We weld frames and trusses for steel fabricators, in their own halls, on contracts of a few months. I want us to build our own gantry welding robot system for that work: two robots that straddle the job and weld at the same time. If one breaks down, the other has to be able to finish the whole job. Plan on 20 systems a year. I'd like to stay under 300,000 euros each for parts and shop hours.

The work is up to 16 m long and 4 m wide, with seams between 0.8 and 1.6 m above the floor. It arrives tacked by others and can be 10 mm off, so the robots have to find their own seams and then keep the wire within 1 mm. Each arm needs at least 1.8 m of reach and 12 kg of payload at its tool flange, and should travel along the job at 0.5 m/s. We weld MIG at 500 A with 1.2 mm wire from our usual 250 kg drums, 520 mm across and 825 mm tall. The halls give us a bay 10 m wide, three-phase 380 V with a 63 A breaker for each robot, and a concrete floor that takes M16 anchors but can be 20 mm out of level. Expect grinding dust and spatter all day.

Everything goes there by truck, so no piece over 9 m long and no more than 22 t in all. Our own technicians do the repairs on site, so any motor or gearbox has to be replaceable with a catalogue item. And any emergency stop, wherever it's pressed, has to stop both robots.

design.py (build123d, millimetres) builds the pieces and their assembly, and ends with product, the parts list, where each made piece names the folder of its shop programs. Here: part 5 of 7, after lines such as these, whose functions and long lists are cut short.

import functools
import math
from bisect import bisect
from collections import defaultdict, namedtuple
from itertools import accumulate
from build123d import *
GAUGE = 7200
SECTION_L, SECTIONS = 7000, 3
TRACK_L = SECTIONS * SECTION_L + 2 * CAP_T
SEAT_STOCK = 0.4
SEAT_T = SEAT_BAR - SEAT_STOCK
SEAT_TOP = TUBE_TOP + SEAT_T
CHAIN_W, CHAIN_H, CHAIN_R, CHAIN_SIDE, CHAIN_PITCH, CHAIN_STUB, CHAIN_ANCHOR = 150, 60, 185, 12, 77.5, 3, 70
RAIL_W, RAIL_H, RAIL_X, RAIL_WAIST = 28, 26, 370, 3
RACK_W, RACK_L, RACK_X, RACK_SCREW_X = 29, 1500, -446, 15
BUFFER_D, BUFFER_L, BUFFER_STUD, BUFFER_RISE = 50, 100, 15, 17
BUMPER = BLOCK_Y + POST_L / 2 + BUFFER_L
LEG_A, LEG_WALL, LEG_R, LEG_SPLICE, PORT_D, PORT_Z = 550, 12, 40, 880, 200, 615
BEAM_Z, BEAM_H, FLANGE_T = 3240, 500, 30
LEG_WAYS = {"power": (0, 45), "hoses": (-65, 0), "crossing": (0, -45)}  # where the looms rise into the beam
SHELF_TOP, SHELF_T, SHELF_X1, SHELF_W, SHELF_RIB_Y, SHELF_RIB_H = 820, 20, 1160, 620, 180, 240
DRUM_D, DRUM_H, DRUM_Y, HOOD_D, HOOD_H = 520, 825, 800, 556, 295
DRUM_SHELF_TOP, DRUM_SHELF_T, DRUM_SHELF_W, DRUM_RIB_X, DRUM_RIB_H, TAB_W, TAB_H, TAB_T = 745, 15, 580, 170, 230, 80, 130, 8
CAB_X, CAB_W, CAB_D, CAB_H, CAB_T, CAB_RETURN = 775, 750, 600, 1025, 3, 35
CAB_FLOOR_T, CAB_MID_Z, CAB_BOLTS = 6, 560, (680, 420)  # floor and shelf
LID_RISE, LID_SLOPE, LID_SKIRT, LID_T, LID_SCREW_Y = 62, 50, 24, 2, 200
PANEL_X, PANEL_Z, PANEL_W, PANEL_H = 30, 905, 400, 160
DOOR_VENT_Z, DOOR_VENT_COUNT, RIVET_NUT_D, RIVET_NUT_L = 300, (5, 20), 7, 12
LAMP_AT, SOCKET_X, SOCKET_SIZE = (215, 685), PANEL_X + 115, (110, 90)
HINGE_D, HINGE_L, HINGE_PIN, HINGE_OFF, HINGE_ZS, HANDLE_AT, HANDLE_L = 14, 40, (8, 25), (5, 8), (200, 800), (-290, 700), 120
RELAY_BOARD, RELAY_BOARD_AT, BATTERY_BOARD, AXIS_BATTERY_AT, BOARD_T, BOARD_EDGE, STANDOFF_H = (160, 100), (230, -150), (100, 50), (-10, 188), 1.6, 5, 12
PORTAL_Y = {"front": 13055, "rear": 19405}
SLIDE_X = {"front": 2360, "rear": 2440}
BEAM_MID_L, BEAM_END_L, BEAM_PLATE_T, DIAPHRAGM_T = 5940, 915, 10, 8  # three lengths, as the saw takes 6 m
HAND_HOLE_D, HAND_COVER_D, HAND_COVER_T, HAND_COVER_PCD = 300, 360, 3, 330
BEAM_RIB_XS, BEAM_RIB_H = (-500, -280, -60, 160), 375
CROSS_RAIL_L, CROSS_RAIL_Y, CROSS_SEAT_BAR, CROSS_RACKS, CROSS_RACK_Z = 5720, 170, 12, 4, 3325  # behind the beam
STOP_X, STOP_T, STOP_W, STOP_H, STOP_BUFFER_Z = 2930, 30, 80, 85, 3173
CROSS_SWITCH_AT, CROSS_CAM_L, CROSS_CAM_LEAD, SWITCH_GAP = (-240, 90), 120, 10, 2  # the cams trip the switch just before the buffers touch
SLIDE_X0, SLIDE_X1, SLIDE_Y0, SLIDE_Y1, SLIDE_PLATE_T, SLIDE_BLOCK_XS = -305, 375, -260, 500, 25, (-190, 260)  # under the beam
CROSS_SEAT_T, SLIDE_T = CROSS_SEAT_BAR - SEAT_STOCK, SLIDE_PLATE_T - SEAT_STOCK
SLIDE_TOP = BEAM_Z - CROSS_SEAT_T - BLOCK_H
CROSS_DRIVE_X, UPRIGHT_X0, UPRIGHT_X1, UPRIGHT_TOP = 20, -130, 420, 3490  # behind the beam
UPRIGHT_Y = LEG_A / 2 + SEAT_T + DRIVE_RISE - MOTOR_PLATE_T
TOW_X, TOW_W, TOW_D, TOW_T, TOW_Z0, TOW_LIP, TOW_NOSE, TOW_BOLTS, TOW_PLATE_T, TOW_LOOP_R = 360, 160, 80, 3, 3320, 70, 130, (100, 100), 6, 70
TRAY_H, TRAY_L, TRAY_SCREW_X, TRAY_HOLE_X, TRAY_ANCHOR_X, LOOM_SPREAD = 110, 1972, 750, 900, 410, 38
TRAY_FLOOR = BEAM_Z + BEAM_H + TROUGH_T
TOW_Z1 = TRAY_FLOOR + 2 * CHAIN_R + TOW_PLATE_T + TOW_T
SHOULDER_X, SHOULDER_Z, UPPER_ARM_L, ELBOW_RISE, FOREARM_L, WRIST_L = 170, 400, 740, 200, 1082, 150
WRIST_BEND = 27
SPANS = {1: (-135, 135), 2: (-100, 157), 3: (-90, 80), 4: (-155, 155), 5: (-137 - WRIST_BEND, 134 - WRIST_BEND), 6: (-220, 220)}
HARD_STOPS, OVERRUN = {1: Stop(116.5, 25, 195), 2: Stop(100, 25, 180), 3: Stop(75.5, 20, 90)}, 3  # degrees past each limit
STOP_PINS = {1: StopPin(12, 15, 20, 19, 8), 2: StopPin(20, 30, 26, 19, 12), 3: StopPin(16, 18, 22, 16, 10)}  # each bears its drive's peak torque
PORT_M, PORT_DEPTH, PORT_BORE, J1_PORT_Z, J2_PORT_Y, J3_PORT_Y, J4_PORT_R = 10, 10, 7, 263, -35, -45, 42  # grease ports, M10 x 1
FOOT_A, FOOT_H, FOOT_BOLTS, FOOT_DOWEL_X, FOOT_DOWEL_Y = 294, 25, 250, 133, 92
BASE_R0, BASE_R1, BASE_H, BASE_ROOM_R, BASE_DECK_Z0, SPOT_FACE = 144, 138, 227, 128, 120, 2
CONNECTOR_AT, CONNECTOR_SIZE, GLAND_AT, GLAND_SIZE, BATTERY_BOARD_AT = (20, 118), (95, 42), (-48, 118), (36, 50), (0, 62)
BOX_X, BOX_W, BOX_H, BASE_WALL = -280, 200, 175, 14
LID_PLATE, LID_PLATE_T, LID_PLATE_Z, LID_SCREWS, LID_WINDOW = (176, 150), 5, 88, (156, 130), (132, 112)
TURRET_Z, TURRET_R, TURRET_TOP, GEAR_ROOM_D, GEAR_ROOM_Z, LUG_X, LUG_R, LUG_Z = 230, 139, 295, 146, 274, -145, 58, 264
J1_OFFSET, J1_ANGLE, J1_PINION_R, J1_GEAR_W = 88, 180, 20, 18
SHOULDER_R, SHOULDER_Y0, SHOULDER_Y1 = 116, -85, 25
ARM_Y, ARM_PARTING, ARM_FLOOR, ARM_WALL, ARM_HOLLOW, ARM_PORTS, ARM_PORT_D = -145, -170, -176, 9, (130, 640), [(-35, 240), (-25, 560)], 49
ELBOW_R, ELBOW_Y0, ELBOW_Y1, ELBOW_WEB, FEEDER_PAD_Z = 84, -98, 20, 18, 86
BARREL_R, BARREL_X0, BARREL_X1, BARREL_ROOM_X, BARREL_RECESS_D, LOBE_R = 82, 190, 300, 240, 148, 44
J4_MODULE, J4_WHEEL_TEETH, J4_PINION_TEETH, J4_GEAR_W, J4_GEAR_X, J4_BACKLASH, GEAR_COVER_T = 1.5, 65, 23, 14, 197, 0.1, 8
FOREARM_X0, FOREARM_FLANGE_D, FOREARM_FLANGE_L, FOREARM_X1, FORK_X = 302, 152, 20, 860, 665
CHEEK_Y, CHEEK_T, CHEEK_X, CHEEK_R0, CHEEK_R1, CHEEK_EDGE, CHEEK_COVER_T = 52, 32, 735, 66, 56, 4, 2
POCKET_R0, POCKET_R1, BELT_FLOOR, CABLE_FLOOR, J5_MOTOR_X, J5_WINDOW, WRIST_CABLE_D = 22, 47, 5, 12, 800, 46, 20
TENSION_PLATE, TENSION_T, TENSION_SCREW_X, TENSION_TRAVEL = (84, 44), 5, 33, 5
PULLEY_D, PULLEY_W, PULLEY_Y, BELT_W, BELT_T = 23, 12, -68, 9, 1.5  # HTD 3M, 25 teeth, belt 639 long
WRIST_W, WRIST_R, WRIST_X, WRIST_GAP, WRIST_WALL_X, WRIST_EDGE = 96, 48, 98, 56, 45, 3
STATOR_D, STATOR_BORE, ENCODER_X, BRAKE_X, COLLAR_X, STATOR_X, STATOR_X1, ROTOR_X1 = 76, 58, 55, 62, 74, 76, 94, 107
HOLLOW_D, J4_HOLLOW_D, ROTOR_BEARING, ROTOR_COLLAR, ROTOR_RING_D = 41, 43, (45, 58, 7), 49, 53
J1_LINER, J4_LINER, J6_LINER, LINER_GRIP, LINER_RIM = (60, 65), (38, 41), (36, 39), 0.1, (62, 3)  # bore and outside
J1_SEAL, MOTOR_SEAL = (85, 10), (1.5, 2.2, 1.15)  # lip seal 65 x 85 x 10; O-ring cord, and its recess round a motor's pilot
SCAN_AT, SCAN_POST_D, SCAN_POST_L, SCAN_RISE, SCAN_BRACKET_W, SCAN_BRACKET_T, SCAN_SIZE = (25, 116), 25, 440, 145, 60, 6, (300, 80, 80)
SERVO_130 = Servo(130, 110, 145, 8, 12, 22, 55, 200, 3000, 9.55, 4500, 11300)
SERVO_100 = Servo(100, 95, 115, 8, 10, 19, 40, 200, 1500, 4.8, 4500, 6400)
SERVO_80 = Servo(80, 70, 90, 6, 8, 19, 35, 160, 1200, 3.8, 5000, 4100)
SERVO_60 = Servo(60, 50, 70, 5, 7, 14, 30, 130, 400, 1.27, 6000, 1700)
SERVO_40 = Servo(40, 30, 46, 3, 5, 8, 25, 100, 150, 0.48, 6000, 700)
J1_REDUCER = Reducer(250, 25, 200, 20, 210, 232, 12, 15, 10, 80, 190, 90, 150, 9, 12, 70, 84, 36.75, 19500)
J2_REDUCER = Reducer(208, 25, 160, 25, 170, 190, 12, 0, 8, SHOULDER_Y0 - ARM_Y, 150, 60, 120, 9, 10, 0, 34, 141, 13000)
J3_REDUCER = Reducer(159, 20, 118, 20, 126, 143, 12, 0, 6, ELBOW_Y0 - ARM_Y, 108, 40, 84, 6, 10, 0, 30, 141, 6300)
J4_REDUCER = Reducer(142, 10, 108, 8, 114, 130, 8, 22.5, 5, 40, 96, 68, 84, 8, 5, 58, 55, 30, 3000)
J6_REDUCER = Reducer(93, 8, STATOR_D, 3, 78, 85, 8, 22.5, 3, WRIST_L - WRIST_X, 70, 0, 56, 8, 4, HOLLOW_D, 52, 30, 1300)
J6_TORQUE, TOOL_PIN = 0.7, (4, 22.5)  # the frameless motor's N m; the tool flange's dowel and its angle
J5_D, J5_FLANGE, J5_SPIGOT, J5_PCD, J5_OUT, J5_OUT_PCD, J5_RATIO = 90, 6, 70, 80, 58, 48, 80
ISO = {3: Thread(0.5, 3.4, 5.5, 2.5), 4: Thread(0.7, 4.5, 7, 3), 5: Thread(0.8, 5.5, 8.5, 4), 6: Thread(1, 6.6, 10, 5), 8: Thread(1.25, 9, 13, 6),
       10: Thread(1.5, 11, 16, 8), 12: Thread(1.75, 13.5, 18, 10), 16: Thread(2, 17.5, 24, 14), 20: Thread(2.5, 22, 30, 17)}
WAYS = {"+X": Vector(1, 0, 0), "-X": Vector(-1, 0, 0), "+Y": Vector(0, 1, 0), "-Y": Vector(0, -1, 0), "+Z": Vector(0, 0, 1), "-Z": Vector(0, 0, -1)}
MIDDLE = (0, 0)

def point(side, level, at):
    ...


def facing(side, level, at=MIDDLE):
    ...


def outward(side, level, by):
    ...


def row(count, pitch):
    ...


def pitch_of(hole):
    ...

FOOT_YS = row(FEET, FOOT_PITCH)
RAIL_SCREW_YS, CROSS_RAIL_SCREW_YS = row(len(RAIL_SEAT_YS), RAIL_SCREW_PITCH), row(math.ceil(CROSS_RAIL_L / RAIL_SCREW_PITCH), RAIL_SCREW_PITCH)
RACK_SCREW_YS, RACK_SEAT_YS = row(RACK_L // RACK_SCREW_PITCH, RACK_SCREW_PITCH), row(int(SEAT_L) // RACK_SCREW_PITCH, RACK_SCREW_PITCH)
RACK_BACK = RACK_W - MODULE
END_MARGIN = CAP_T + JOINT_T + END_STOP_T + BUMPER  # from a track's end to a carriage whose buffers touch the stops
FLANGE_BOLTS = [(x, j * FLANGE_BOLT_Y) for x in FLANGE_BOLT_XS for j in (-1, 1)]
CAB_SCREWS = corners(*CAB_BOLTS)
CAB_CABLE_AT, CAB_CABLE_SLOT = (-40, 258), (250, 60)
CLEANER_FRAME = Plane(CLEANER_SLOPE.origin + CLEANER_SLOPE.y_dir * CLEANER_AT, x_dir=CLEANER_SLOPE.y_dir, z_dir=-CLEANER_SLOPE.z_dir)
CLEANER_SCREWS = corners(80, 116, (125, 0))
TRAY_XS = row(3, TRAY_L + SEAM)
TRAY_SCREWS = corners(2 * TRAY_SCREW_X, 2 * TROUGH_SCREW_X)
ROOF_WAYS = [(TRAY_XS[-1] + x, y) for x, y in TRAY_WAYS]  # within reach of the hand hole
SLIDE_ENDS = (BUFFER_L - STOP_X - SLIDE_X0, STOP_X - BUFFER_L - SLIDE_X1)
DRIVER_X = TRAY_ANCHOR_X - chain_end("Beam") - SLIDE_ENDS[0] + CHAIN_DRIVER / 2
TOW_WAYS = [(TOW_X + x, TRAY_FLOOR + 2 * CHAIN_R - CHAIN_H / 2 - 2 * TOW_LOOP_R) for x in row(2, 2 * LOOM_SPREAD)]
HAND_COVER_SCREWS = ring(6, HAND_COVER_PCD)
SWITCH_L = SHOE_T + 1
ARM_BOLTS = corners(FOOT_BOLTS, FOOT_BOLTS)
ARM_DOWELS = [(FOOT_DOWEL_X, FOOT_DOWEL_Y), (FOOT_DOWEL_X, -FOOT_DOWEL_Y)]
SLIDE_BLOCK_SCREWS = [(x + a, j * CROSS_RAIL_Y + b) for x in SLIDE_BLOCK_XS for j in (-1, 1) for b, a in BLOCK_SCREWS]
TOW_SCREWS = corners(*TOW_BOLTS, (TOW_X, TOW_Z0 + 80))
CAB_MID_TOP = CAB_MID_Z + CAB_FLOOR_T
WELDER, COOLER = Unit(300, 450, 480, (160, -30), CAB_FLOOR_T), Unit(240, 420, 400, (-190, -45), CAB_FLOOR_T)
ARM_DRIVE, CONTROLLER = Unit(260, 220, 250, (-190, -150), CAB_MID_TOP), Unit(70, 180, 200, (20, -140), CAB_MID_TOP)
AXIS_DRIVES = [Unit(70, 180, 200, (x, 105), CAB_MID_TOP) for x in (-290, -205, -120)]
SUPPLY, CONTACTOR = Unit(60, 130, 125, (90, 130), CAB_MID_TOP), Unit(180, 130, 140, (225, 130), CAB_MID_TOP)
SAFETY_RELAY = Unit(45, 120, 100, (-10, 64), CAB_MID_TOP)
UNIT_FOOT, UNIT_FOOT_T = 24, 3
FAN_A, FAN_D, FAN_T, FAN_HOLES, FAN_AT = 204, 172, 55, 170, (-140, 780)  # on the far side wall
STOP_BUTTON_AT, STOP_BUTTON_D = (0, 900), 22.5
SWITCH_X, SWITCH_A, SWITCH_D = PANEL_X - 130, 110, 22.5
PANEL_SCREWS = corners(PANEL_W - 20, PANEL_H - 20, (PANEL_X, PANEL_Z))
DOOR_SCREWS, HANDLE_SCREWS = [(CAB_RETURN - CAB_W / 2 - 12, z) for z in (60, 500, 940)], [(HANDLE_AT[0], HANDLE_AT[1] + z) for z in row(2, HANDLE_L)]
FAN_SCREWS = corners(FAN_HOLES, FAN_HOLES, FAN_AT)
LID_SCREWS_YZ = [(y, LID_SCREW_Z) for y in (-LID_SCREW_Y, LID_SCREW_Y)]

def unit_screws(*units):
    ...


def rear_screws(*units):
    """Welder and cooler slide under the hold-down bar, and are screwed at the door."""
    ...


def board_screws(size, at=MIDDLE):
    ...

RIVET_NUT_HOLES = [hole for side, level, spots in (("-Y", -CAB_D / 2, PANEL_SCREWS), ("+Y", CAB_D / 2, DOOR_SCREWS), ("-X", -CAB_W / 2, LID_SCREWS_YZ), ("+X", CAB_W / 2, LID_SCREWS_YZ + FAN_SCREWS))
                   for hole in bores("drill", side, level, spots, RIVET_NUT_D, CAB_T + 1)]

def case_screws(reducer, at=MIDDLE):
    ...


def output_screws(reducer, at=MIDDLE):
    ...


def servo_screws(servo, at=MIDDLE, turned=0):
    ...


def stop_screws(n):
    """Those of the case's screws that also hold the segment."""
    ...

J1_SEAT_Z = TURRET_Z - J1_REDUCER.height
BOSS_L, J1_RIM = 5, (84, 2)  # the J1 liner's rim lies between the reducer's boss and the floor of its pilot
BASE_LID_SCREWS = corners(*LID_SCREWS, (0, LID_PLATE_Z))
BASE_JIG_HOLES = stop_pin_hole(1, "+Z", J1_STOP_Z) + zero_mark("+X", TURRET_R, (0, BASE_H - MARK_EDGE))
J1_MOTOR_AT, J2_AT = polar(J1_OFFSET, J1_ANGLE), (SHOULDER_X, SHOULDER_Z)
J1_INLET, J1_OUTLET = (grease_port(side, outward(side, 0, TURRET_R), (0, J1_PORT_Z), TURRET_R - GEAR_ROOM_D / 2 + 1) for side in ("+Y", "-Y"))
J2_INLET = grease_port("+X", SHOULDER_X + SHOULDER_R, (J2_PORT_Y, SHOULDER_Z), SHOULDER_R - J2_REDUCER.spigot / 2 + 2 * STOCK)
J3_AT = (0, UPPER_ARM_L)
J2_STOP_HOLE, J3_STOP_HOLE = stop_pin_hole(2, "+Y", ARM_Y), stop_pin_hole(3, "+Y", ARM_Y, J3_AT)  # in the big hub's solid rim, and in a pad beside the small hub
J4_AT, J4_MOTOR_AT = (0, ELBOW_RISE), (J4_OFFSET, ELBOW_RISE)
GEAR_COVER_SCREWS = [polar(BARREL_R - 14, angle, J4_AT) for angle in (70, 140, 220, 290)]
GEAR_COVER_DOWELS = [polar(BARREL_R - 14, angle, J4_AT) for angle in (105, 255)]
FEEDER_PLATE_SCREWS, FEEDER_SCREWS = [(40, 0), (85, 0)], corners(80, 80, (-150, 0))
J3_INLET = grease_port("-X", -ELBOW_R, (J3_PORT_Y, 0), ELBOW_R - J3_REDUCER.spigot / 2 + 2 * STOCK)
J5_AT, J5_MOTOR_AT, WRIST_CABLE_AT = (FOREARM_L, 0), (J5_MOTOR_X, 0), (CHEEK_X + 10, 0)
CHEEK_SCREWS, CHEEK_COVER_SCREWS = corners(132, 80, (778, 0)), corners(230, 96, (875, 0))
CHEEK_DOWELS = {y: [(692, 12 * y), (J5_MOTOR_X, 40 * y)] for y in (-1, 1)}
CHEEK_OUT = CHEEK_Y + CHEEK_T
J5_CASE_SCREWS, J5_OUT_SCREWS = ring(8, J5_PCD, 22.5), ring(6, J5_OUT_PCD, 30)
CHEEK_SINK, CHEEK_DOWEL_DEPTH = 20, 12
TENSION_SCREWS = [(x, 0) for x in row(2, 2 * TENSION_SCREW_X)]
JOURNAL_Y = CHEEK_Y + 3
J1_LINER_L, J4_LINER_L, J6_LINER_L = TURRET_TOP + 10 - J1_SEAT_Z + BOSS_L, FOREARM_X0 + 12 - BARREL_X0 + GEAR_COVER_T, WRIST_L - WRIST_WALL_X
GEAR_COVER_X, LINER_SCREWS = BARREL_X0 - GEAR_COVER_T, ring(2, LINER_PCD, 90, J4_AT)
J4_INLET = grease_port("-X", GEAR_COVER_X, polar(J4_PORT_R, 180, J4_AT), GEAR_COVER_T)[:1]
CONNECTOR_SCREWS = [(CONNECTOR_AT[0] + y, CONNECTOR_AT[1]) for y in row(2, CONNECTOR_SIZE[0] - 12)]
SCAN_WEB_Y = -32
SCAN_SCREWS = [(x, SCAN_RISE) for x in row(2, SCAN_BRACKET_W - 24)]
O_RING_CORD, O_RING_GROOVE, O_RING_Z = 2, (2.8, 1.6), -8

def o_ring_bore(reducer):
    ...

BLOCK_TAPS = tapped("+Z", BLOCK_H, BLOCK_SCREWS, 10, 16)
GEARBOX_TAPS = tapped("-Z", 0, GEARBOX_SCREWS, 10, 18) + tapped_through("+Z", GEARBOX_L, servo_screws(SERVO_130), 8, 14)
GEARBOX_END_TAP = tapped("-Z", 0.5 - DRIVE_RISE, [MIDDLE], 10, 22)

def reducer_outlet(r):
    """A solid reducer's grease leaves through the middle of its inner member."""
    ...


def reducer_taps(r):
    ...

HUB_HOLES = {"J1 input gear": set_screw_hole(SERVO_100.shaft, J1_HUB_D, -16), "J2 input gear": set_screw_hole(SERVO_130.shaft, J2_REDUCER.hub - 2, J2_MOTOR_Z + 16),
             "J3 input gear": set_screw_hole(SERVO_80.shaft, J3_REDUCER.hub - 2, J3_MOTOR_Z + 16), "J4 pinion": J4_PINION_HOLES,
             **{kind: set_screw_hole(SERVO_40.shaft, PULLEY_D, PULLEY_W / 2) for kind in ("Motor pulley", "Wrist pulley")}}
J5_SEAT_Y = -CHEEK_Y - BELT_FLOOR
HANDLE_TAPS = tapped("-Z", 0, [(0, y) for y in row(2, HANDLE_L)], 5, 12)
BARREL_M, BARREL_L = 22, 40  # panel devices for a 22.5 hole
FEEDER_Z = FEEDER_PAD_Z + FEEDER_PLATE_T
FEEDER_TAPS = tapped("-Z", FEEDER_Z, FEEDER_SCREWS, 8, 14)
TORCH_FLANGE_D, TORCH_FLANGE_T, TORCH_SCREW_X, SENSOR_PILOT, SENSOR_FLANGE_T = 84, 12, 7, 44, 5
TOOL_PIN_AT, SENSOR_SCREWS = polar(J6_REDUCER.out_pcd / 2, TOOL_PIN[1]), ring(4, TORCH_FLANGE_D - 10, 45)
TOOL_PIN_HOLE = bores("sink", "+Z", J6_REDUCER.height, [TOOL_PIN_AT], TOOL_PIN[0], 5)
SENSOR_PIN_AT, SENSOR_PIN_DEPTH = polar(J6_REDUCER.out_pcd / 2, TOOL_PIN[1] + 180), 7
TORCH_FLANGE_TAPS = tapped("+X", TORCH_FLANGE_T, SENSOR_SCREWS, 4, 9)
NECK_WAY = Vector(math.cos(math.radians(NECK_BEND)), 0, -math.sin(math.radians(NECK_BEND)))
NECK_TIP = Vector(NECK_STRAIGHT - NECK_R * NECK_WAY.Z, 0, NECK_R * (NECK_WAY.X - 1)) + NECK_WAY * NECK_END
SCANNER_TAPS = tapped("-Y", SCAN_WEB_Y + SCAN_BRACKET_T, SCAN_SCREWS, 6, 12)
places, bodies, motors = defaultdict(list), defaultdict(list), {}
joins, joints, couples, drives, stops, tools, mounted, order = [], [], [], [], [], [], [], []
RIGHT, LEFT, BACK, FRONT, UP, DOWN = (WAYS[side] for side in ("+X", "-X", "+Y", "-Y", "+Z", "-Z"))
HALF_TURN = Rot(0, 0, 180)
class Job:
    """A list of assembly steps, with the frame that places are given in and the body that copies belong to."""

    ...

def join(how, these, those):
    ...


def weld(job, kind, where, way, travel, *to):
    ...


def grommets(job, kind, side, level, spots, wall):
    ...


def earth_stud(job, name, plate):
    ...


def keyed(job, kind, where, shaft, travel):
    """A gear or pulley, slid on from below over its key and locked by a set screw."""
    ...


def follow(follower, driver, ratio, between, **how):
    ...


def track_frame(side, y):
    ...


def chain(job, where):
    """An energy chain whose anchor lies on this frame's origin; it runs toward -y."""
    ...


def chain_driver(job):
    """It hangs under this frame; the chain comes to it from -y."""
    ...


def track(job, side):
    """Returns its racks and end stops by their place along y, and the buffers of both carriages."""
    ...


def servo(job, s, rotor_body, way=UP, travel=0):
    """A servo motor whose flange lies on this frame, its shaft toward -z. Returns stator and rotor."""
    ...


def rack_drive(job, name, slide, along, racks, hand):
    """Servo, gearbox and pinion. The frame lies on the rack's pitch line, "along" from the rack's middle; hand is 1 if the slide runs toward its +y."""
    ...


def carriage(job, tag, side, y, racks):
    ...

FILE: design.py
def beam(job, tag):
    """The welded beam with its guides, rack, cross carriage and tray. Returns the job of the cross carriage."""
    beam = job.aside(f"{tag} beam")
    z, x = BEAM_Z + BEAM_H / 2, SLIDE_X[tag]
    tube = beam.put("Beam tube", Pos(0, 0, z))
    bumpers = {}
    for side in (-1, 1):
        end = beam.at(track_frame(side, 0))
        splice = (BEAM_MID_L - GAUGE) / 2
        diaphragm = weld(end, "Diaphragm", Pos(splice, 0, z), RIGHT, 100, tube)
        stub = weld(end, "Beam end", Pos(0, 0, z), RIGHT, 100, diaphragm)
        weld(end, "Beam end plate", Pos(splice + BEAM_END_L, 0, z), RIGHT, 100, stub)
        plate = weld(end, "Beam flange", Pos(0, 0, BEAM_Z - FLANGE_T), DOWN, 100, stub)
        for j in (-1, 1):
            weld(end, "Beam rib", [Pos(u, j * LEG_A / 2, BEAM_Z) * Rot(0, 0, 90 * j) for u in BEAM_RIB_XS], BACK * j, 120, plate, stub)
        grommets(end, "Grommet", "-Z", BEAM_Z, LEG_WAYS.values() if side > 0 else [LEG_WAYS["power"]], stub)
        weld(end, "Stop block", Pos(STOP_X - GAUGE / 2, 0, BEAM_Z), DOWN, 100, tube)
        trip = side * (SLIDE_ENDS[side > 0] + CROSS_SWITCH_AT[0]) - CROSS_CAM_LEAD
        weld(end, "Cross cam", Pos(trip - GAUGE / 2, side * CROSS_SWITCH_AT[1], BEAM_Z), DOWN, 100, tube)
        lid = end.at(facing("+X", splice + BEAM_END_L + BEAM_PLATE_T, (0, z)).location)
        lid.put("Hand hole cover", None, UP, 20)
        lid.screws("Button screw M6x12", "+Z", HAND_COVER_T, HAND_COVER_SCREWS)
        bumpers[side] = end.put("Buffer", facing("-X", STOP_X - GAUGE / 2, (0, STOP_BUFFER_Z)).location, LEFT, BUFFER_STUD + 5)
    under = lambda u, y, level: Plane((u, y, level), x_dir=(0, 1, 0), z_dir=(0, 0, -1)).location
    rail_ys, rail_z = row(2, 2 * CROSS_RAIL_Y), BEAM_Z - CROSS_SEAT_T
    master = weld(beam, "Cross rail seat", [under(0, y, BEAM_Z) for y in rail_ys], DOWN, 100, tube)[:1]
    weld(beam, "Cross shoulder", under(0, rail_ys[0] - RAIL_W / 2, BEAM_Z - CROSS_SEAT_BAR), DOWN, 100, master)
    behind = beam.at(Plane((0, LEG_A / 2 + SEAT_T, CROSS_RACK_Z), x_dir=(0, 0, -1), z_dir=(0, 1, 0)).location)
    weld(behind, "Cross shoulder", Pos(RACK_BACK, 0, SEAT_STOCK) * HALF_TURN, UP, 120, weld(behind, "Cross rack seat", None, UP, 120, tube))
    beam.put("Cross rail", [under(0, y, rail_z) for y in rail_ys], DOWN, 100)
    beam.screws("Screw M8x25", "-Z", rail_z - RAIL_H + 12, [(u, y) for u in CROSS_RAIL_SCREW_YS for y in rail_ys])
    racks = {y: behind.put("Rack", Pos(0, y, 0), UP, 120)[0] for y in row(CROSS_RACKS, RACK_L)}
    behind.screws("Screw M8x35", "+Z", RACK_W - 9, [(RACK_SCREW_X, c + y) for c in racks for y in RACK_SCREW_YS])
    slide = beam.at(Pos(x, 0, 0), f"{tag} slide")
    for u in SLIDE_BLOCK_XS:
        slide.put("Guide block", [under(u, y, rail_z) for y in rail_ys], path=[RIGHT * (CROSS_RAIL_L / 2 + 55 - x - u), DOWN * 120])
    frame = slide.aside(f"{tag} cross carriage")
    plate = frame.put("Slide plate", Pos(0, 0, SLIDE_TOP - SLIDE_T))
    weld(frame, "Upright", Pos(0, UPRIGHT_Y, 0), UP, 100, plate)
    join("press", frame.put("Dowel 10x40", [Pos(-u, y, SLIDE_TOP - 45) for u, y in ARM_DOWELS], DOWN, 30), plate)
    frame.put("Limit switch", facing("-Z", SLIDE_TOP - SLIDE_T, CROSS_SWITCH_AT).location, DOWN, SWITCH_L + 5)
    slide.bring(frame, DOWN, 400)
    slide.screws("Screw M10x40", "-Z", SLIDE_TOP - SLIDE_T, SLIDE_BLOCK_SCREWS)
    rack_drive(behind.at(Pos(0, -x - CROSS_DRIVE_X, 0), slide.body), f"{tag} cross drive", f"{tag} cross", -x - CROSS_DRIVE_X, racks, -1)
    trays = [Pos(u, 0, BEAM_Z + BEAM_H) * Rot(0, 0, -90) for u in TRAY_XS]
    beam.put("Tray", trays, UP, 50)
    grommets(beam, "Grommet", "+Z", TRAY_FLOOR, ROOF_WAYS, tube)
    beam.screws("Button screw M6x12", "+Z", TRAY_FLOOR, [(c + u, y) for c in TRAY_XS for u, y in TRAY_SCREWS])
    chain(beam.at(Pos(TRAY_ANCHOR_X, 0, TRAY_FLOOR) * Rot(0, 0, -90)), "Beam")
    tow = slide.aside(f"{tag} tow bracket")
    post = tow.put("Tow post", Plane((TOW_X, UPRIGHT_Y, (TOW_Z0 + TOW_Z1) / 2), x_dir=(1, 0, 0), z_dir=(0, 1, 0)).location)
    jib = weld(tow, "Tow arm", Pos(TOW_X, (UPRIGHT_Y + TOW_NOSE) / 2, TOW_Z1) * Rot(0, 180, 0), FRONT, 50, post)
    weld(tow, "Tow plate", Pos(0, 0, TRAY_FLOOR + 2 * CHAIN_R), DOWN, 100, jib)
    chain_driver(tow.at(Pos(DRIVER_X, 0, TRAY_FLOOR + 2 * CHAIN_R) * Rot(0, 0, -90)))
    grommets(tow, "Grommet", "+Y", UPRIGHT_Y + TOW_T, TOW_WAYS, post)
    slide.bring(tow, UP, 850)
    slide.screws("Screw M8x25", "+Y", UPRIGHT_Y + TOW_T, TOW_SCREWS)
    job.bring(beam, UP, 200)
    for side in (-1, 1):
        job.at(track_frame(side, 0)).screws("Bolt M20x55", "+Z", BEAM_Z, FLANGE_BOLTS)
    ends = [end - x for end in SLIDE_ENDS]
    slide.at(Pos(0, 0, rail_z - RAIL_H / 2)).joint(f"{tag} cross", job.body, RIGHT, ends, "slide")
    stops.extend({"joint": f"{tag} cross", "at": end, "between": plate + bumpers[side]} for end, side in zip(ends, (-1, 1)))
    return job.at(Pos(x, 0, SLIDE_TOP - SLIDE_T), slide.body)


def mounted_board(job, kind, size):
    """A board on four spacers that stand on this frame's z = 0."""
    spots = board_screws(size)
    job.put("Spacer", [Pos(*at, 0) for at in spots], UP, 8)
    job.put(kind, Pos(0, 0, STANDOFF_H), UP, 20)
    job.screws("Screw M3x6", "+Z", STANDOFF_H + BOARD_T, spots)


def panel_device(job, kind, t):
    job.put(kind, None, UP, BARREL_L + 5)
    job.put("Panel nut", Pos(0, 0, -t), DOWN, BARREL_L)


def cabinet(job, tag):
    box = job.aside(f"{tag} cabinet")
    shell = box.put("Cabinet shell")
    floor = weld(box, "Cabinet floor", None, DOWN, 50, shell)
    weld(box, "Hold-down bar", Pos(0, CAB_T - CAB_D / 2, CAB_FLOOR_T + UNIT_FOOT_T + 0.5), UP, CAB_H, shell)
    baffle = weld(box, "Baffle", None, UP, CAB_H, floor)
    deck = weld(box, "Cabinet deck", Pos(0, 0, CAB_MID_Z), UP, CAB_H - CAB_MID_Z + 10, shell, baffle)
    hinges = [Pos(CAB_W / 2 + HINGE_OFF[0], CAB_D / 2 + HINGE_OFF[1], z) for z in HINGE_ZS]
    weld(box, "Hinge pin", hinges, RIGHT, 20, shell)
    earth_stud(box, "deck", deck)
    for side in ("-Y", "+Y", "-X", "+X"):
        join("crimp", box.put("Rivet nut", [facing(side, h.level, h.at).location for h in RIVET_NUT_HOLES if h.side == side], WAYS[side], RIVET_NUT_L + 5), shell)
    grommets(box, "Cabinet entry", "+Z", CAB_FLOOR_T, [CAB_CABLE_AT], floor)
    grommets(box, "Deck grommet", "+Z", CAB_MID_TOP, [CAB_CABLE_AT], deck)
    job.bring(box, UP, 50)
    job.screws("Screw M8x20", "+Z", CAB_FLOOR_T, CAB_SCREWS)
    for kind, units in (("Welder", [WELDER]), ("Water cooler", [COOLER])):
        job.put(kind, [Pos(*u.at, u.z) for u in units], path=[BACK * 15, UP * 12, BACK * CAB_D])
    job.screws("Screw M6x8", "+Z", CAB_FLOOR_T + UNIT_FOOT_T, rear_screws(WELDER, COOLER))
    upper = (("Arm drive", [ARM_DRIVE]), ("Controller", [CONTROLLER]), ("Axis drive", AXIS_DRIVES), ("Power supply", [SUPPLY]), ("Contactor", [CONTACTOR]), ("Safety relay", [SAFETY_RELAY]))
    for kind, units in upper:
        job.put(kind, [Pos(*u.at, u.z) for u in units], UP, CAB_H - CAB_MID_Z)
    job.screws("Screw M5x8", "+Z", CAB_MID_TOP + UNIT_FOOT_T, unit_screws(*(u for _, units in upper for u in units)))
    mounted_board(job.at(Pos(*RELAY_BOARD_AT, CAB_MID_TOP)), "Relay board", RELAY_BOARD)
    mounted_board(job.at(Pos(*AXIS_BATTERY_AT, CAB_MID_TOP)), "Battery board", BATTERY_BOARD)
    job.put("Fan", facing("+X", CAB_W / 2, FAN_AT).location, RIGHT, FAN_T + 5)
    job.screws("Button screw M5x12", "+X", CAB_W / 2 + 4, FAN_SCREWS)
    panel = job.aside(f"{tag} panel")
    earth_stud(panel, "panel", panel.put("Cabinet panel", Pos(0, -CAB_D / 2, 0)))
    job.bring(panel, FRONT, 30)
    job.screws("Button screw M5x12", "-Y", -CAB_D / 2 - CAB_T, PANEL_SCREWS)
    panel_device(job.at(facing("-Y", -CAB_D / 2 - CAB_T, (SWITCH_X, PANEL_Z)).location), "Main switch", CAB_T)
    panel_device(job.at(facing("-Y", -CAB_D / 2 - CAB_T, (SOCKET_X, PANEL_Z)).location), "Pendant socket", CAB_T)
    panel_device(job.at(facing("-Y", -CAB_D / 2, LAMP_AT).location), "Pilot lamp", CAB_T)
    panel_device(job.at(facing("+X", CAB_W / 2, STOP_BUTTON_AT).location), "Stop button", CAB_T)
    door = job.aside(f"{tag} door")
    leaf = door.put("Cabinet door", Pos(0, CAB_D / 2, 0))
    earth_stud(door, "door", leaf)
    weld(door, "Hinge socket", hinges, BACK, 20, leaf)
    door.put("Door handle", facing("+Y", CAB_D / 2 + CAB_T, HANDLE_AT).location, BACK, 20)
    door.screws("Button screw M5x12", "-Y", CAB_D / 2, HANDLE_SCREWS)
    job.bring(door, path=[UP * (HINGE_PIN[1] + 5), BACK * 60])
    job.screws("Button screw M5x12", "+Y", CAB_D / 2 + CAB_T, DOOR_SCREWS)
    lid = job.aside(f"{tag} lid")
    earth_stud(lid, "lid", lid.put("Cabinet lid"))
    job.bring(lid, UP, 50)
    for side, level in (("-X", -CAB_W / 2 - LID_T), ("+X", CAB_W / 2 + LID_T)):
        job.screws("Button screw M5x12", side, level, LID_SCREWS_YZ)


def screw_in(job, kind, port):
    job.put(kind, facing(port[0].side, port[0].level, port[0].at).location, WAYS[port[0].side], port[0].depth + 5)


def reducer(job, n, r, inner_body, input_kind=None, input_body=None):
    """A reducer whose case sits on this frame and belongs to this job's body. Returns its case, its inner member and its input."""
    unit = job.aside(f"{job.body} J{n} reducer")
    inner = unit.at(body=inner_body).lay(f"J{n} reducer output")
    source = unit.at(body=input_body).lay(input_kind) if input_kind else []
    case = unit.lay(f"J{n} reducer case")
    unit.step(case + inner + source)
    if r.spigot_l > 15:
        unit.put(f"J{n} O-ring", Pos(0, 0, O_RING_Z), DOWN, 60)
    job.bring(unit, UP, 60)
    long_ones = stop_screws(n) if n in HARD_STOPS else []
    job.screws(f"Screw M{r.screw}x{CASE_SCREW_L[n]}", "+Z", r.flange, [at for at in case_screws(r) if at not in long_ones])
    if long_ones:
        job.put(f"J{n} stop", Pos(0, 0, r.flange), UP, r.height)
        job.screws(f"Screw M{r.screw}x{CASE_SCREW_L[n] + HARD_STOPS[n].t}", "+Z", r.flange + HARD_STOPS[n].t, long_ones)
    for port in reducer_outlet(r)[:1]:
        screw_in(job.at(body=inner_body), "Grease plug", [port])
    return case, inner, source


CASE_SCREW_L = {1: 40, 2: 40, 3: 35, 4: 20, 6: 16}
SERVO_SCREWS = {130: "Screw M8x25", 100: "Screw M8x20", 80: "Screw M6x20", 60: "Screw M5x14", 40: "Screw M3x10"}


def geared_motor(job, s, name, gear, where, travel):
    """A servo with a gear on its shaft, screwed to the face at this frame. An O-ring seals those that close a cycloidal reducer's grease room."""
    unit = job.aside(name)
    motor = servo(unit, s, f"{name} rotor")
    if gear.endswith("input gear"):
        unit.put(f"Servo {s.frame} O-ring", Pos(0, 0, -MOTOR_SEAL[2] / 2), DOWN, s.shaft_l + 5)
    wheel = keyed(unit.at(body=f"{name} rotor"), gear, where, s.shaft, s.shaft_l)
    job.bring(unit, UP, travel)
    job.screws(SERVO_SCREWS[s.frame], "+Z", s.flange, servo_screws(s))
    return motor, wheel


def arm_drive(name, motor, torque, ratio, speed, limit):
    """Three quarters of the motor's torque reach the joint, up to what the reducer is rated for."""
    rated = min(round(torque * ratio * 0.75), limit)
    drives.append({"joint": name, "by": motor, "rated": rated, "peak": 2 * rated, "speed": speed, "brake": True})


def bearing(job, kind, where, inner_body, way):
    inner, outer = job.at(body=inner_body).lay(f"{kind} inner ring", where), job.lay(f"{kind} outer ring", where)
    job.step(inner + outer, way, 60)
    return inner, outer

def arm(job, tag):
    """Built upright from its base out, then turned over. Returns the jobs of its links, for the cables."""
    link = lambda name: f"{tag} {name}"
    base = job.aside(link("arm"))
    turret = base.at(body=link("turret"))
    upper = base.at(Pos(SHOULDER_X, 0, SHOULDER_Z), link("upper arm"))
    elbow = upper.at(Pos(0, 0, UPPER_ARM_L), link("elbow"))
    forearm = elbow.at(Pos(0, 0, ELBOW_RISE), link("forearm"))
    wrist = forearm.at(Pos(FOREARM_L, 0, 0) * Rot(0, WRIST_BEND, 0), link("wrist"))
    tool = wrist.at(Pos(WRIST_L, 0, 0), link("flange"))
    chain_of_links = [base, turret, upper, elbow, forearm, wrist, tool]
    centres = [(0, 0, TURRET_Z - 25), (0, ARM_Y + 30, 0), (0, ARM_Y + 25, 0), (FOREARM_X0 - 20, 0, 0), (0, 0, 0), (-20, 0, 0)]
    for n, (parent, child, axis, span, centre) in enumerate(zip(chain_of_links, chain_of_links[1:], (UP, BACK, BACK, RIGHT, BACK, RIGHT), SPANS.values(), centres), 1):
        child.at(Pos(centre)).joint(link(f"J{n}"), parent.body, axis, list(span))

    # J1: the reducer's case turns with the turret, its inner member stands on the base's deck
    base.put("Arm base")
    screw_in(base, "Stop pin", BASE_JIG_HOLES)
    head = turret.aside(link("turret with reducer"))
    casting = head.put("Turret")
    for kind, port in (("Grease nipple", J1_INLET), ("Grease plug", J1_OUTLET), ("Grease nipple", J2_INLET)):
        screw_in(head, kind, port)
    join("press", head.put("J1 seal", Pos(0, 0, GEAR_ROOM_Z), DOWN, 70), casting)
    seat = head.at(facing("-Z", TURRET_Z).location)
    _, inner, centre_gear = reducer(seat, 1, J1_REDUCER, base.body, "Centre gear", link("J1 centre gear"))
    seat.at(body=link("J1 centre gear")).joint(link("J1 centre gear"), turret.body, DOWN)
    join("press", head.at(body=base.body).put("J1 liner", facing("-Z", J1_SEAT_Z - BOSS_L + J1_LINER_L).location, DOWN, J1_LINER_L + 5), inner)
    base.bring(head, UP, 120)
    base.screws("Screw M12x45", "-Z", BASE_DECK_Z0 + SPOT_FACE, output_screws(J1_REDUCER))
    motor, gear = geared_motor(turret.at(Pos(*J1_MOTOR_AT, TURRET_TOP) * Rot(0, 0, J1_ANGLE)), SERVO_100, link("J1"), "J1 input gear", Location(), 260)
    spur = (J1_OFFSET - J1_PINION_R) / J1_PINION_R
    follow(link("J1 centre gear"), link("J1"), -J1_REDUCER.ratio, centre_gear + inner)
    follow(link("J1 rotor"), link("J1 centre gear"), -spur, gear + centre_gear)
    arm_drive(link("J1"), motor, SERVO_100.torque, J1_REDUCER.ratio * spur, 190, 980)

    # J2 and J3: the case sits in a ring with the motor behind it; the inner member is screwed to the upper arm
    def ring_joint(ring, n, r, s, y0, y1, at, sockets):
        _, inner, _ = reducer(ring.at(facing("-Y", y0, at).location), n, r, upper.body)
        motor, gear = geared_motor(ring.at(facing("+Y", y1, at).location * Rot(0, 0, sockets)), s, link(f"J{n}"), f"J{n} input gear", Pos(0, 0, y0 - y1) * Rot(180, 0, 0), 130)
        follow(link(f"J{n} rotor"), link(f"J{n}"), r.ratio * (1 if n == 2 else -1), gear + inner)
        return motor

    arm_drive(link("J2"), ring_joint(turret, 2, J2_REDUCER, SERVO_130, SHOULDER_Y0, SHOULDER_Y1, J2_AT, -90), SERVO_130.torque, J2_REDUCER.ratio, 190, 1000)
    lever = upper.aside(link("upper arm with stop pins"))
    grommets(lever, "Grommet", "+Y", ARM_Y - 4, ARM_PORTS, lever.put("Upper arm"))
    screw_in(lever, "J2 stop pin", J2_STOP_HOLE)
    screw_in(lever, "J3 stop pin", J3_STOP_HOLE)
    upper.bring(lever, FRONT, 100)
    upper.screws("Screw M10x45", "-Y", ARM_FLOOR + SPOT_FACE, output_screws(J2_REDUCER), washers=True)
    housing = elbow.aside(link("elbow with reducer"))
    join("press", housing.put("Elbow housing"), housing.put("Dowel 6x20", [facing("+X", GEAR_COVER_X, at).location for at in GEAR_COVER_DOWELS], LEFT, 20))
    screw_in(housing, "Grease nipple", J3_INLET)
    arm_drive(link("J3"), ring_joint(housing, 3, J3_REDUCER, SERVO_80, ELBOW_Y0, ELBOW_Y1, MIDDLE, 180), SERVO_80.torque, J3_REDUCER.ratio, 190, 412)
    elbow.bring(housing, BACK, 100)
    upper.screws("Screw M10x45", "-Y", ARM_FLOOR + SPOT_FACE, output_screws(J3_REDUCER, J3_AT), washers=True)

    # J4: the case turns with the forearm; a spur pair drives the hollow wave generator
    tube = forearm.aside(link("forearm with reducer"))
    casting = tube.put("Forearm")
    seat = tube.at(facing("-X", FOREARM_X0).location)
    case, _, generator = reducer(seat, 4, J4_REDUCER, elbow.body, "J4 wave generator", link("J4 wheel"))
    forearm.bring(tube, RIGHT, 130)
    elbow.screws("Screw M5x30", "-X", BARREL_ROOM_X, output_screws(J4_REDUCER, J4_AT))
    gears = elbow.at(facing("-X", J4_GEAR_X + J4_GEAR_W, J4_AT).location, link("J4 wheel"))
    wheel = gears.put("J4 wheel", None, UP, 50)
    gears.put("Circlip", Pos(0, 0, J4_GEAR_W), UP, 40)
    gears.joint(link("J4 wheel"), elbow.body, UP)
    cover = elbow.aside(link("gear cover"))
    cover.put("Gear cover")
    screw_in(cover, "Grease nipple", J4_INLET)
    face = GEAR_COVER_X
    motor, pinion = geared_motor(cover.at(facing("-X", face, J4_MOTOR_AT).location), SERVO_60, link("J4"), "J4 pinion", Pos(0, 0, face - J4_GEAR_X - J4_GEAR_W), 50)
    elbow.bring(cover, LEFT, 40)
    elbow.screws("Screw M5x20", "-X", face, GEAR_COVER_SCREWS)
    elbow.put("J4 liner", facing("-X", face + J4_LINER_L, J4_AT).location, LEFT, J4_LINER_L + 5)
    elbow.screws("Screw M3x10", "-X", face - LINER_RIM[1], LINER_SCREWS)
    follow(link("J4 wheel"), link("J4"), J4_REDUCER.ratio, generator + case)
    follow(link("J4 rotor"), link("J4 wheel"), -J4_WHEEL_TEETH / J4_PINION_TEETH, pinion + wheel, unit=False)
    arm_drive(link("J4"), motor, SERVO_60.torque, J4_REDUCER.ratio * J4_WHEEL_TEETH / J4_PINION_TEETH, 400, 54)

    # The fork: two dowelled cheeks; the J5 motor lies across the forearm
    for side, y in (("-Y", -1), ("+Y", 1)):
        join("press", forearm.put("Dowel 6x20", [facing(side, y * (CHEEK_Y - 10), at).location for at in CHEEK_DOWELS[y]], WAYS[side], 15), casting)
    forearm.put("Belt cheek", None, FRONT, 30)
    idle = forearm.put("Cable cheek", None, BACK, 30)
    for side, y in (("-Y", -1), ("+Y", 1)):
        forearm.screws("Screw M8x25", side, y * (CHEEK_OUT - CHEEK_SINK), CHEEK_SCREWS)
    slot, pulley_place = forearm.at(facing("+Y", J5_SEAT_Y, J5_MOTOR_AT).location), Pos(0, 0, PULLEY_Y - PULLEY_W - J5_SEAT_Y)
    sledge = slot.aside(link("J5 motor on its plate"))
    sledge.put("Tension plate")
    motor, small = geared_motor(sledge, SERVO_40, link("J5"), "Motor pulley", pulley_place, 40)
    slot.bring(sledge, DOWN, 140)
    slot.screws("Screw M4x10", "-Z", -TENSION_T, TENSION_SCREWS, washers=True)

    # J6: a frameless motor with brake and encoder on a hollow shaft
    hand = wrist.aside(link("wrist with motor"))
    housing = hand.put("Wrist body")
    along, spinning = hand.at(facing("+X", 0).location), link("J6 rotor")
    inner_ring, outer_ring = bearing(along, "Rotor bearing", Pos(0, 0, ENCODER_X - ROTOR_BEARING[2]), spinning, UP)
    stator, rings = along.lay("J6 stator"), along.at(body=spinning).lay("J6 brake hub") + along.at(body=spinning).lay("J6 encoder ring")
    along.step(stator + along.lay("J6 brake") + along.lay("J6 encoder") + rings, UP, 60)
    join("glue", stator, housing)
    rotor = along.at(body=spinning).aside(link("J6 shaft"))
    shaft = rotor.put("Rotor shaft")
    magnets = rotor.put("J6 magnet ring", None, UP, 50)
    join("glue", magnets, shaft)
    along.bring(rotor, UP, 70)
    join("press", shaft, inner_ring + rings)
    _, tool_flange, generator = reducer(along.at(Pos(0, 0, WRIST_X)), 6, J6_REDUCER, tool.body, "J6 wave generator", spinning)
    join("press", shaft, generator)
    join("press", along.at(body=tool.body).put("J6 liner", Pos(0, 0, WRIST_L - J6_LINER_L), UP, J6_LINER_L + 5), tool_flange)
    rotor.at(Pos(0, 0, STATOR_X)).joint(spinning, wrist.body, UP)
    follow(spinning, link("J6"), -J6_REDUCER.ratio, generator + tool_flange)
    arm_drive(link("J6"), stator + magnets, J6_TORQUE, J6_REDUCER.ratio, 700, 15)
    wrist.bring(hand, RIGHT, 150)

    # J5: the flat reducer goes in through one cheek, the journal through the other
    seat = forearm.at(facing("+Y", J5_SEAT_Y, J5_AT).location)
    output = wrist.lay("J5 reducer output", facing("+Y", J5_SEAT_Y).location)
    generator = seat.at(body=link("J5 pulley")).lay("J5 wave generator")
    seat.step(seat.lay("J5 reducer case") + output + generator, DOWN, 50)
    seat.screws("Screw M3x10", "-Z", -J5_FLANGE, J5_CASE_SCREWS)
    wrist.screws("Screw M4x25", "-Y", J5_SEAT_Y - J5_FLANGE, J5_OUT_SCREWS)
    belted = seat.at(pulley_place, link("J5 pulley"))
    large = keyed(belted, "Wrist pulley", Location(), SERVO_40.shaft, 30)
    belted.joint(link("J5 pulley"), forearm.body, UP)
    belt = forearm.lay("Belt", facing("+Y", PULLEY_Y - PULLEY_W / 2, ((J5_MOTOR_X + FOREARM_L) / 2, 0)).location)
    forearm.steps.append({"put": belt, "in_place": "wound"})
    follow(link("J5 pulley"), link("J5"), -J5_RATIO, generator + output)
    follow(link("J5 rotor"), link("J5 pulley"), None, small + large, belt=belt[0])
    arm_drive(link("J5"), motor, SERVO_40.torque, J5_RATIO, 400, 28)
    inner_ring, outer_ring = bearing(forearm, "Journal bearing", facing("+Y", JOURNAL_Y, J5_AT).location, wrist.body, BACK)
    join("press", outer_ring, idle)
    join("press", wrist.put("Wrist journal", facing("+Y", 0).location, BACK, 60), housing + inner_ring)
    for side, turned in (("+Y", Location()), ("-Y", Rot(180, 0, 0))):
        forearm.put("Cheek cover", turned, WAYS[side], 20)
        forearm.screws("Button screw M4x10", side, outward(side, 0, CHEEK_OUT + CHEEK_COVER_T), CHEEK_COVER_SCREWS)

    # Torch, feeder, scanner and the connector plate
    join("press", tool.put("Dowel 4x10", facing("+X", -TOOL_PIN_HOLE[0].depth, TOOL_PIN_AT).location, RIGHT, 10), tool_flange)
    mount = tool.put("Torch flange", None, RIGHT, 30)
    tool.screws("Screw M4x14", "+X", TORCH_SCREW_X, output_screws(J6_REDUCER))
    join("press", tool.put("Dowel 4x10", facing("+X", TORCH_FLANGE_T - SENSOR_PIN_DEPTH, SENSOR_PIN_AT).location, RIGHT, 10), mount)
    tool.step(tool.lay("Shock sensor") + tool.lay("Torch neck") + tool.lay("Torch nozzle", Plane(NECK_TIP, z_dir=NECK_WAY).location), RIGHT, 60)
    tool.screws("Screw M4x12", "+X", TORCH_FLANGE_T + SENSOR_FLANGE_T, SENSOR_SCREWS)
    tools.append({"on": mount[0], "at": tool.spot(), "payload_kg": 12})  # at the flange, on top of the torch as drawn
    feeder = elbow.aside(link("feeder"))
    feeder.put("Feeder plate", Pos(0, 0, FEEDER_PAD_Z))
    feeder.put("Wire feeder", None, UP, 30)
    feeder.screws("Screw M8x20", "-Z", FEEDER_PAD_Z, FEEDER_SCREWS)
    elbow.bring(feeder, UP, 220)
    elbow.screws("Screw M8x25", "+Z", FEEDER_Z, FEEDER_PLATE_SCREWS)
    post = turret.at(Pos(*SCAN_AT, TURRET_TOP))
    post.put("Stud M12x30", Pos(0, 0, 15), UP, 20)
    post.put("Scanner post", None, UP, 20)
    top = post.at(Pos(0, 0, SCAN_POST_L))
    top.put("Scanner bracket", None, UP, 20)
    top.screws("Screw M12x20", "+Z", SCAN_BRACKET_T, [MIDDLE])
    top.put("Scanner", None, BACK, 100)
    top.screws("Screw M6x14", "-Y", SCAN_WEB_Y, SCAN_SCREWS)
    plate = base.aside(link("connector plate"))
    grommets(plate, "Arm entry", "-X", BOX_X - LID_PLATE_T, [GLAND_AT], plate.put("Connector plate"))
    plate.put("Connector", facing("-X", BOX_X - LID_PLATE_T, CONNECTOR_AT).location, LEFT, 20)
    plate.screws("Button screw M4x10", "-X", BOX_X - LID_PLATE_T - 4, CONNECTOR_SCREWS)
    mounted_board(plate.at(facing("+X", BOX_X, BATTERY_BOARD_AT).location), "Battery board", BATTERY_BOARD)
    base.bring(plate, LEFT, 50)
    base.screws("Screw M5x14", "-X", BOX_X - LID_PLATE_T, BASE_LID_SCREWS)
    job.bring(base, UP, 100)
    for j in (-1, 1):
        job.screws("Screw M16x45", "+Z", FOOT_H - SPOT_FACE, [at for at in ARM_BOLTS if at[1] * j > 0], [BACK * 300 * j])
    return chain_of_links


def portal(job, tag, racks):
    y = PORTAL_Y[tag]
    portal = job.at(Pos(0, y, 0), f"{tag} portal")
    shelves = {side: carriage(portal.at(track_frame(side, 0)), tag, side, y, racks[side]) for side in (-1, 1)}
    links = arm(beam(portal, tag).at(Rot(0, 180, 0)), tag)
    right = portal.at(track_frame(1, 0))
    cabinet(right.at(Pos(CAB_X, 0, SHELF_TOP)), tag)
    drum = right.at(Pos(0, DRUM_Y * (-1 if tag == "front" else 1), DRUM_SHELF_TOP))
    full = drum.put("Wire drum", None, UP, TAB_H + 20)
    join("rests", full, shelves[1])
    join("rests", drum.put("Drum hood", Pos(0, 0, DRUM_H), UP, 50), full)
    cleaner = right.at(CLEANER_FRAME.location)
    cleaner.put("Torch cleaner", None, UP, 50)
    cleaner.screws("Screw M8x25", "+Z", 15, CLEANER_SCREWS)
    return portal, links


def system():
    site = Job(order)
    feet = [track_frame(side, TRACK_L / 2) * turned * Pos(0, c + y, 0) for side in (-1, 1) for turned in (Location(), HALF_TURN) for c in row(SECTIONS, SECTION_L) for y in FOOT_YS]
    mounted.extend(site.put("Floor plate", feet))
    racks, end_stops, buffers = ({side: v for side, v in zip((-1, 1), values)} for values in zip(*(track(site, side) for side in (-1, 1))))
    portals = {tag: portal(site, tag, racks) for tag in PORTAL_Y}
    apart = PORTAL_Y["rear"] - PORTAL_Y["front"] - 2 * BUMPER
    first, last = END_MARGIN - PORTAL_Y["front"], TRACK_L - END_MARGIN - PORTAL_Y["rear"]
    ends = {"front": [first, last + apart], "rear": [first - apart, last]}
    away = {"front": {"rear travel": last}, "rear": {"front travel": first}}  # each has its whole range once the other stands at its own end
    bump = buffers[1]
    meets = {"front": [bump["front"][-1] + end_stops[1][-1], bump["front"][1] + bump["rear"][-1]], "rear": [bump["rear"][-1] + bump["front"][1], bump["rear"][1] + end_stops[1][1]]}
    for tag, (job, _) in portals.items():
        job.at(Pos(0, 0, SEAT_TOP + RAIL_H / 2)).joint(f"{tag} travel", "ground", BACK, ends[tag], "slide")
        joints[-1]["after"] = away[tag]
        stops.extend({"joint": f"{tag} travel", "at": end, "between": pair} for end, pair in zip(ends[tag], meets[tag]))
    return site, portals


def copies(kind, piece):
    return [place * piece for place in places[kind]]


WHITE, RED, GREY, GREEN, ARM_GREY = "#ecece8 paint", "#e01e1e paint", "#c4c3b8 paint", "#1f3532 paint", "#aaa6a6 paint"
STEEL, ALUMINIUM = "mild steel S235", "aluminium 6061-T6"
MADE = {
    (STEEL, GREY): ["Bed tube", "Rail seat", "Rack seat", "Track shoulder", "Section flange", "Cross member", "Foot bracket", "End stop", "Home cam", "Trough arm"],
    (STEEL, "zinc steel"): ["Floor plate", "End bar", "Limit cam", "Approach cam", "Tension plate", "J1 stop", "J2 stop", "J3 stop"],
    (STEEL, "#15211f paint"): ["Cabinet panel"],
    (STEEL, RED): ["End cover", "Middle cover", "Trough", "Feed trough", "Chain guide", "Tray", "Tow post", "Tow arm", "Tow plate", "Cabinet lid"],
    (STEEL, WHITE): ["End cap", "Cam cap", "Shoe", "Shoe post", "Deck", "Leg base", "Leg shell", "Leg tube", "Leg flange", "Foot gusset", "Leg rib", "Side rib", "Haunch cheek", "Haunch plate", "Cabinet shelf", "Cabinet rib",
                     "Drum shelf", "Drum rib", "Drum tab", "Cleaner bracket", "Cleaner strut", "Beam tube", "Beam end", "Beam end plate", "Diaphragm", "Beam flange", "Beam rib", "Stop block", "Cross rail seat",
                     "Cross rack seat", "Slide plate", "Upright", "Scanner bracket", "Feeder leg tube", "Conduit leg tube", "Tow bracket", "Hand hole cover", "Cross cam", "Cross shoulder"],
    (STEEL, "#e6d23c paint"): ["Motor plate"],
    (STEEL, GREEN): ["Cabinet shell", "Cabinet floor", "Cabinet deck", "Cabinet door", "Baffle", "Hold-down bar"],
    (STEEL, ARM_GREY): ["Connector plate", "Feeder plate"],
    ("alloy steel 42CrMo4", "steel"): ["J4 wheel", "J4 pinion", "Wrist journal", "Rotor shaft", "J1 liner"],
    ("steel C45", "blackened steel"): ["End disc"],
    ("cast iron", ARM_GREY): ["Arm base", "Turret"],
    ("aluminium A356", ARM_GREY): ["Upper arm", "Elbow housing"],
    ("aluminium A356", "#e4e2e0 paint"): ["Forearm"],
    (ALUMINIUM, ARM_GREY): ["Belt cheek", "Cable cheek", "Wrist body", "Gear cover", "Cheek cover"],
    (ALUMINIUM, "black paint"): ["Scanner post"],
    ("acetal (POM)", "black plastic"): ["J4 liner", "J6 liner"],
    ("FR4", "green plastic"): ["Relay board", "Battery board"],
}
pieces = {name: {"folder": name.lower().replace(" ", "_").replace("-", "_"), "material": material, "finish": finish} for (material, finish), names in MADE.items() for name in names}


def threads(holes):
    return [{"male": False, "d": h.d, "pitch": pitch_of(h), "from": list(point(h.side, h.level, h.at)), "to": list(point(h.side, outward(h.side, h.level, -h.depth), h.at))} for h in holes]


def male(d, pitch, length):
    return [{"male": True, "d": d, "pitch": pitch, "from": [0, 0, 0], "to": [0, 0, -length]}]


def buy(sold_as, *parts):
    """The parts of one bought unit: name, finish, material, grams and, if it has any, its threads."""
    for name, finish, material, grams, *screwed in parts:
        pieces[name] = {"bought": sold_as, "finish": finish, "material": material, "grams": round(grams), **({"threads": screwed[0]} if any(screwed) else {})}


buy("linear guide size 30, flanged blocks", ("Rail", "blackened steel", "steel", 15600), ("Half rail", "blackened steel", "steel", 7800), ("Cross rail", "blackened steel", "steel", 25500),
    ("Guide block", "steel", "steel", 1090, threads(BLOCK_TAPS)))
buy("helical rack and pinion, module 3, 30 teeth, racks 29 x 29 x 1500, hardened and ground", ("Rack", "#9a8434 paint", "steel", 8700), ("Pinion", "steel", "steel", 1420))
buy("planetary gearbox 120, 30:1, 260 N m, with a bearing neck for 12 kN at the pinion and a splined shaft", ("Gearbox case", "aluminium", "aluminium", 5700, threads(GEARBOX_TAPS)), ("Gearbox output", "steel", "steel", 3300, threads(GEARBOX_END_TAP)), ("Gearbox sun", "steel", "steel", 400))
for s in (SERVO_130, SERVO_100, SERVO_80, SERVO_60, SERVO_40):
    buy(f"AC servo motor {s.frame} frame, {s.watts} W, {s.torque} N m, {s.rpm} rpm, with 24 V brake and absolute encoder", (f"Servo {s.frame} stator", "black paint", "steel", 0.57 * s.grams),
        (f"Servo {s.frame} rotor", "steel", "steel", 0.24 * s.grams), (f"Servo {s.frame} brake", "black paint", "steel", 0.16 * s.grams), (f"Servo {s.frame} encoder", "black plastic", "plastic", 0.03 * s.grams))
for n, r, sold_as, *inputs in ((1, J1_REDUCER, "hollow cycloidal reducer 100C, 980 N m, with centre and input gear", ("Centre gear", 1700), ("J1 input gear", 190)), (2, J2_REDUCER, "cycloidal reducer 100N, 1000 N m", ("J2 input gear", 400)),
                               (3, J3_REDUCER, "cycloidal reducer 42N, 412 N m", ("J3 input gear", 300)), (4, J4_REDUCER, "large-bore strain wave reducer, 43 bore, 54 N m, with crossed roller bearing", ("J4 wave generator", 700)),
                               (6, J6_REDUCER, "large-bore strain wave reducer size 25, 93 outside, 41 bore, 15 N m, with crossed roller bearing", ("J6 wave generator", 190))):
    rest = r.grams - sum(grams for _, grams in inputs)
    buy(f"{sold_as}, {r.ratio}:1", (f"J{n} reducer case", "blackened steel", "steel", 0.52 * rest), (f"J{n} reducer output", "steel", "steel", 0.48 * rest, threads(reducer_taps(r))),
        *((name, "steel", "steel", grams, threads(HUB_HOLES.get(name, []))) for name, grams in inputs))
    if r.spigot_l > 15:
        pieces[f"J{n} O-ring"] = {"bought": f"ORING {o_ring_bore(r):g}x{O_RING_CORD}", "material": "rubber NBR", "finish": "black rubber"}
buy(f"flat strain wave reducer size 20, 28 N m, with crossed roller bearing, {J5_RATIO}:1", ("J5 reducer case", "blackened steel", "steel", 220), ("J5 reducer output", "steel", "steel", 250), ("J5 wave generator", "steel", "steel", 60))
buy(f"frameless servo motor {STATOR_D}, 260 W, {J6_TORQUE} N m, 3600 rpm, with 24 V brake and absolute ring encoder", ("J6 stator", "copper", "steel", 240), ("J6 brake", "blackened steel", "steel", 200),
    ("J6 encoder", "green plastic", "plastic", 25), ("J6 magnet ring", "steel", "steel", 120), ("J6 brake hub", "steel", "steel", 55), ("J6 encoder ring", "steel", "steel", 30))
buy("ball bearing 6809", ("Rotor bearing inner ring", "steel", "steel", 16), ("Rotor bearing outer ring", "steel", "steel", 23))
buy("grease nipple DIN 71412 A, M10 x 1", ("Grease nipple", "zinc steel", "steel", 6, male(PORT_M, 1, PORT_DEPTH - 3)))
buy("taper plug DIN 906, M10 x 1", ("Grease plug", "zinc steel", "steel", 4, male(PORT_M, 1, PORT_DEPTH - 2)))
for pin, kind, grams in zip(STOP_PINS.values(), ("Stop pin", "J2 stop pin", "J3 stop pin"), (40, 120, 55)):
    buy(f"stop bolt M{pin.m}, class 10.9, with a polyurethane jacket {pin.d} x {pin.height}", (kind, "black plastic", "steel", grams, male(pin.m, ISO[pin.m].pitch, pin.thread)))
for kind, form in (("Motor pulley", "flanged"), ("Wrist pulley", "plain")):
    buy(f"{form} toothed pulley HTD 3M, 25 teeth, for 9 mm belt", (kind, "aluminium", "aluminium", 12, threads(HUB_HOLES[kind])))
for s in (SERVO_130, SERVO_100, SERVO_80):
    pieces[f"Servo {s.frame} O-ring"] = {"bought": f"ORING {s.pilot}x{MOTOR_SEAL[0]}", "material": "rubber NBR", "finish": "black rubber"}
buy("radial shaft seal 65 x 85 x 10", ("J1 seal", "black rubber", "rubber NBR", 30))
buy("circlip DIN 471, 55 x 2", ("Circlip", "blackened steel", "spring steel", 12))
pieces["Circlip"]["flexible"] = True
buy("toothed belt HTD 639-3M-9", ("Belt", "black rubber", "rubber", 14))
buy("polyurethane buffer 50 x 100 with M10 stud", ("Buffer", "#3a3220 plastic", "polyurethane", 160, male(10, 1.5, BUFFER_STUD)))
buy("inductive limit switch M12 x 1, 4 mm range, 24 V, with lock nut", ("Limit switch", "chrome", "brass", 25, male(12, 1, SWITCH_L)))
buy("electric grease pump 24 V 30 W, 1 litre, eight outlets", ("Grease pump", "#d8d8d4 paint", "aluminium", 2200), ("Grease tank", "#39485c plastic", "plastic", 1200))
buy("energy chain 60 x 150, R 155", ("Chain bend", "black plastic", "PA6-GF30", 2200), ("Track chain run", "black plastic", "PA6-GF30", 24000), ("Beam chain run", "black plastic", "PA6-GF30", 7000),
    ("Chain anchor", "black plastic", "PA6-GF30", 200))
buy("moving end bracket for energy chain 60 x 150", ("Chain driver", "black plastic", "PA6-GF30", 130))
buy("250 kg drum of 1.2 mm welding wire", ("Wire drum", "#d9a441 paint", "card", 262000))
buy("conical pay-off hood for 520 mm drums", ("Drum hood", "#e2b558 plastic", "plastic", 1800))
buy("wire assist feeder 24 V 100 W, push force set up to 60 N", ("Push feeder", "#303438 paint", "aluminium", 5500))
buy("pneumatic torch cleaner with reamer, wire cutter, sprayer and 24 V valves", ("Torch cleaner", "#14191f paint", "aluminium", 12000))
buy("insulating adapter flange for a hollow wrist, with threaded inserts", ("Torch flange", "black plastic", "phenolic laminate", 150, threads(TORCH_FLANGE_TAPS)))
buy("water-cooled robot torch 500 A with shock sensor", ("Shock sensor", "black plastic", "aluminium", 900),
    ("Torch neck", "#3c3c3c plastic", "brass", 650), ("Torch nozzle", "chrome", "copper", 130))
buy("four-roll wire feeder 24 V 80 W with gas valve and water couplings", ("Wire feeder", "#12203c paint", "aluminium", 5800, threads(FEEDER_TAPS)))
buy("3D laser camera 24 V 15 W, IP65", ("Scanner", "black paint", "aluminium", 1900, threads(SCANNER_TAPS)))
buy("keyed heavy-duty connector, 400 V 16 A and signal inserts", ("Connector", "#55585c paint", "aluminium", 260))
buy("MIG power source 500 A, 3 x 380 V, with gas regulator and outputs for two wire feeders", ("Welder", "#303438 paint", "steel", 52000))
buy("torch water cooler 10 litres, 380 V 260 W, with flow switch", ("Water cooler", "#303438 paint", "steel", 24000))
buy("six-axis servo drive 3 x 380 V, 6 kW", ("Arm drive", "#50545a paint", "aluminium", 9500))
buy("servo drive 3 x 380 V, 3 kW, 22 A peak", ("Axis drive", "#50545a paint", "aluminium", 2200))
buy("industrial computer 24 V 60 W with EtherCAT", ("Controller", "aluminium", "aluminium", 2400))
buy("power supply 380 V to 24 V 20 A with input fuses", ("Power supply", "aluminium", "aluminium", 1100))
buy("safety contactor pair 3 x 65 A, 24 V coils, mirror contacts, with a breaker for each load", ("Contactor", "grey plastic", "plastic", 3200))
buy("force-guided safety relay PL e, 24 V, two channels, with feedback loop and reset, four contacts of 8 A", ("Safety relay", "#e6c619 plastic", "plastic", 350))
buy("filter fan 172, 24 V 24 W, 200 m3/h", ("Fan", "grey plastic", "plastic", 1100))
buy("pin half of a weld-on lift-off hinge 14 x 80", ("Hinge pin", GREEN, "steel", 85))
buy("socket half of a weld-on lift-off hinge 14 x 80", ("Hinge socket", GREEN, "steel", 65))
buy("bow handle 120, M5", ("Door handle", "black plastic", "plastic", 40, threads(HANDLE_TAPS)))
buy("pilot lamp 24 V", ("Pilot lamp", "#c8ccc8 plastic", "plastic", 25, male(BARREL_M, 1.5, BARREL_L)))
buy("teach pendant socket with flap", ("Pendant socket", "#3c4444 plastic", "plastic", 120, male(BARREL_M, 1.5, BARREL_L)))
buy("emergency stop button, two channels, 24 V", ("Stop button", "red plastic", "plastic", 60, male(BARREL_M, 1.5, BARREL_L)))
buy("main switch 3 x 63 A", ("Main switch", "#4c5a58 plastic", "plastic", 300, male(BARREL_M, 1.5, BARREL_L)))
buy("panel nut M22 x 1.5", ("Panel nut", "black plastic", "plastic", 4, [{"male": False, "d": BARREL_M, "pitch": 1.5, "from": [0, 0, 0], "to": [0, 0, -7]}]))
buy("junction box with two 63 A breakers, earth bar, work terminal, and gas and air couplings", ("Junction box", "#c4c3b8 paint", "steel", 6500))
buy("safety controller PL e in an enclosure, with its 24 V supply, eight two-channel inputs, reset and two pairs of outputs", ("Safety controller", "#e6c619 paint", "steel", 4200))
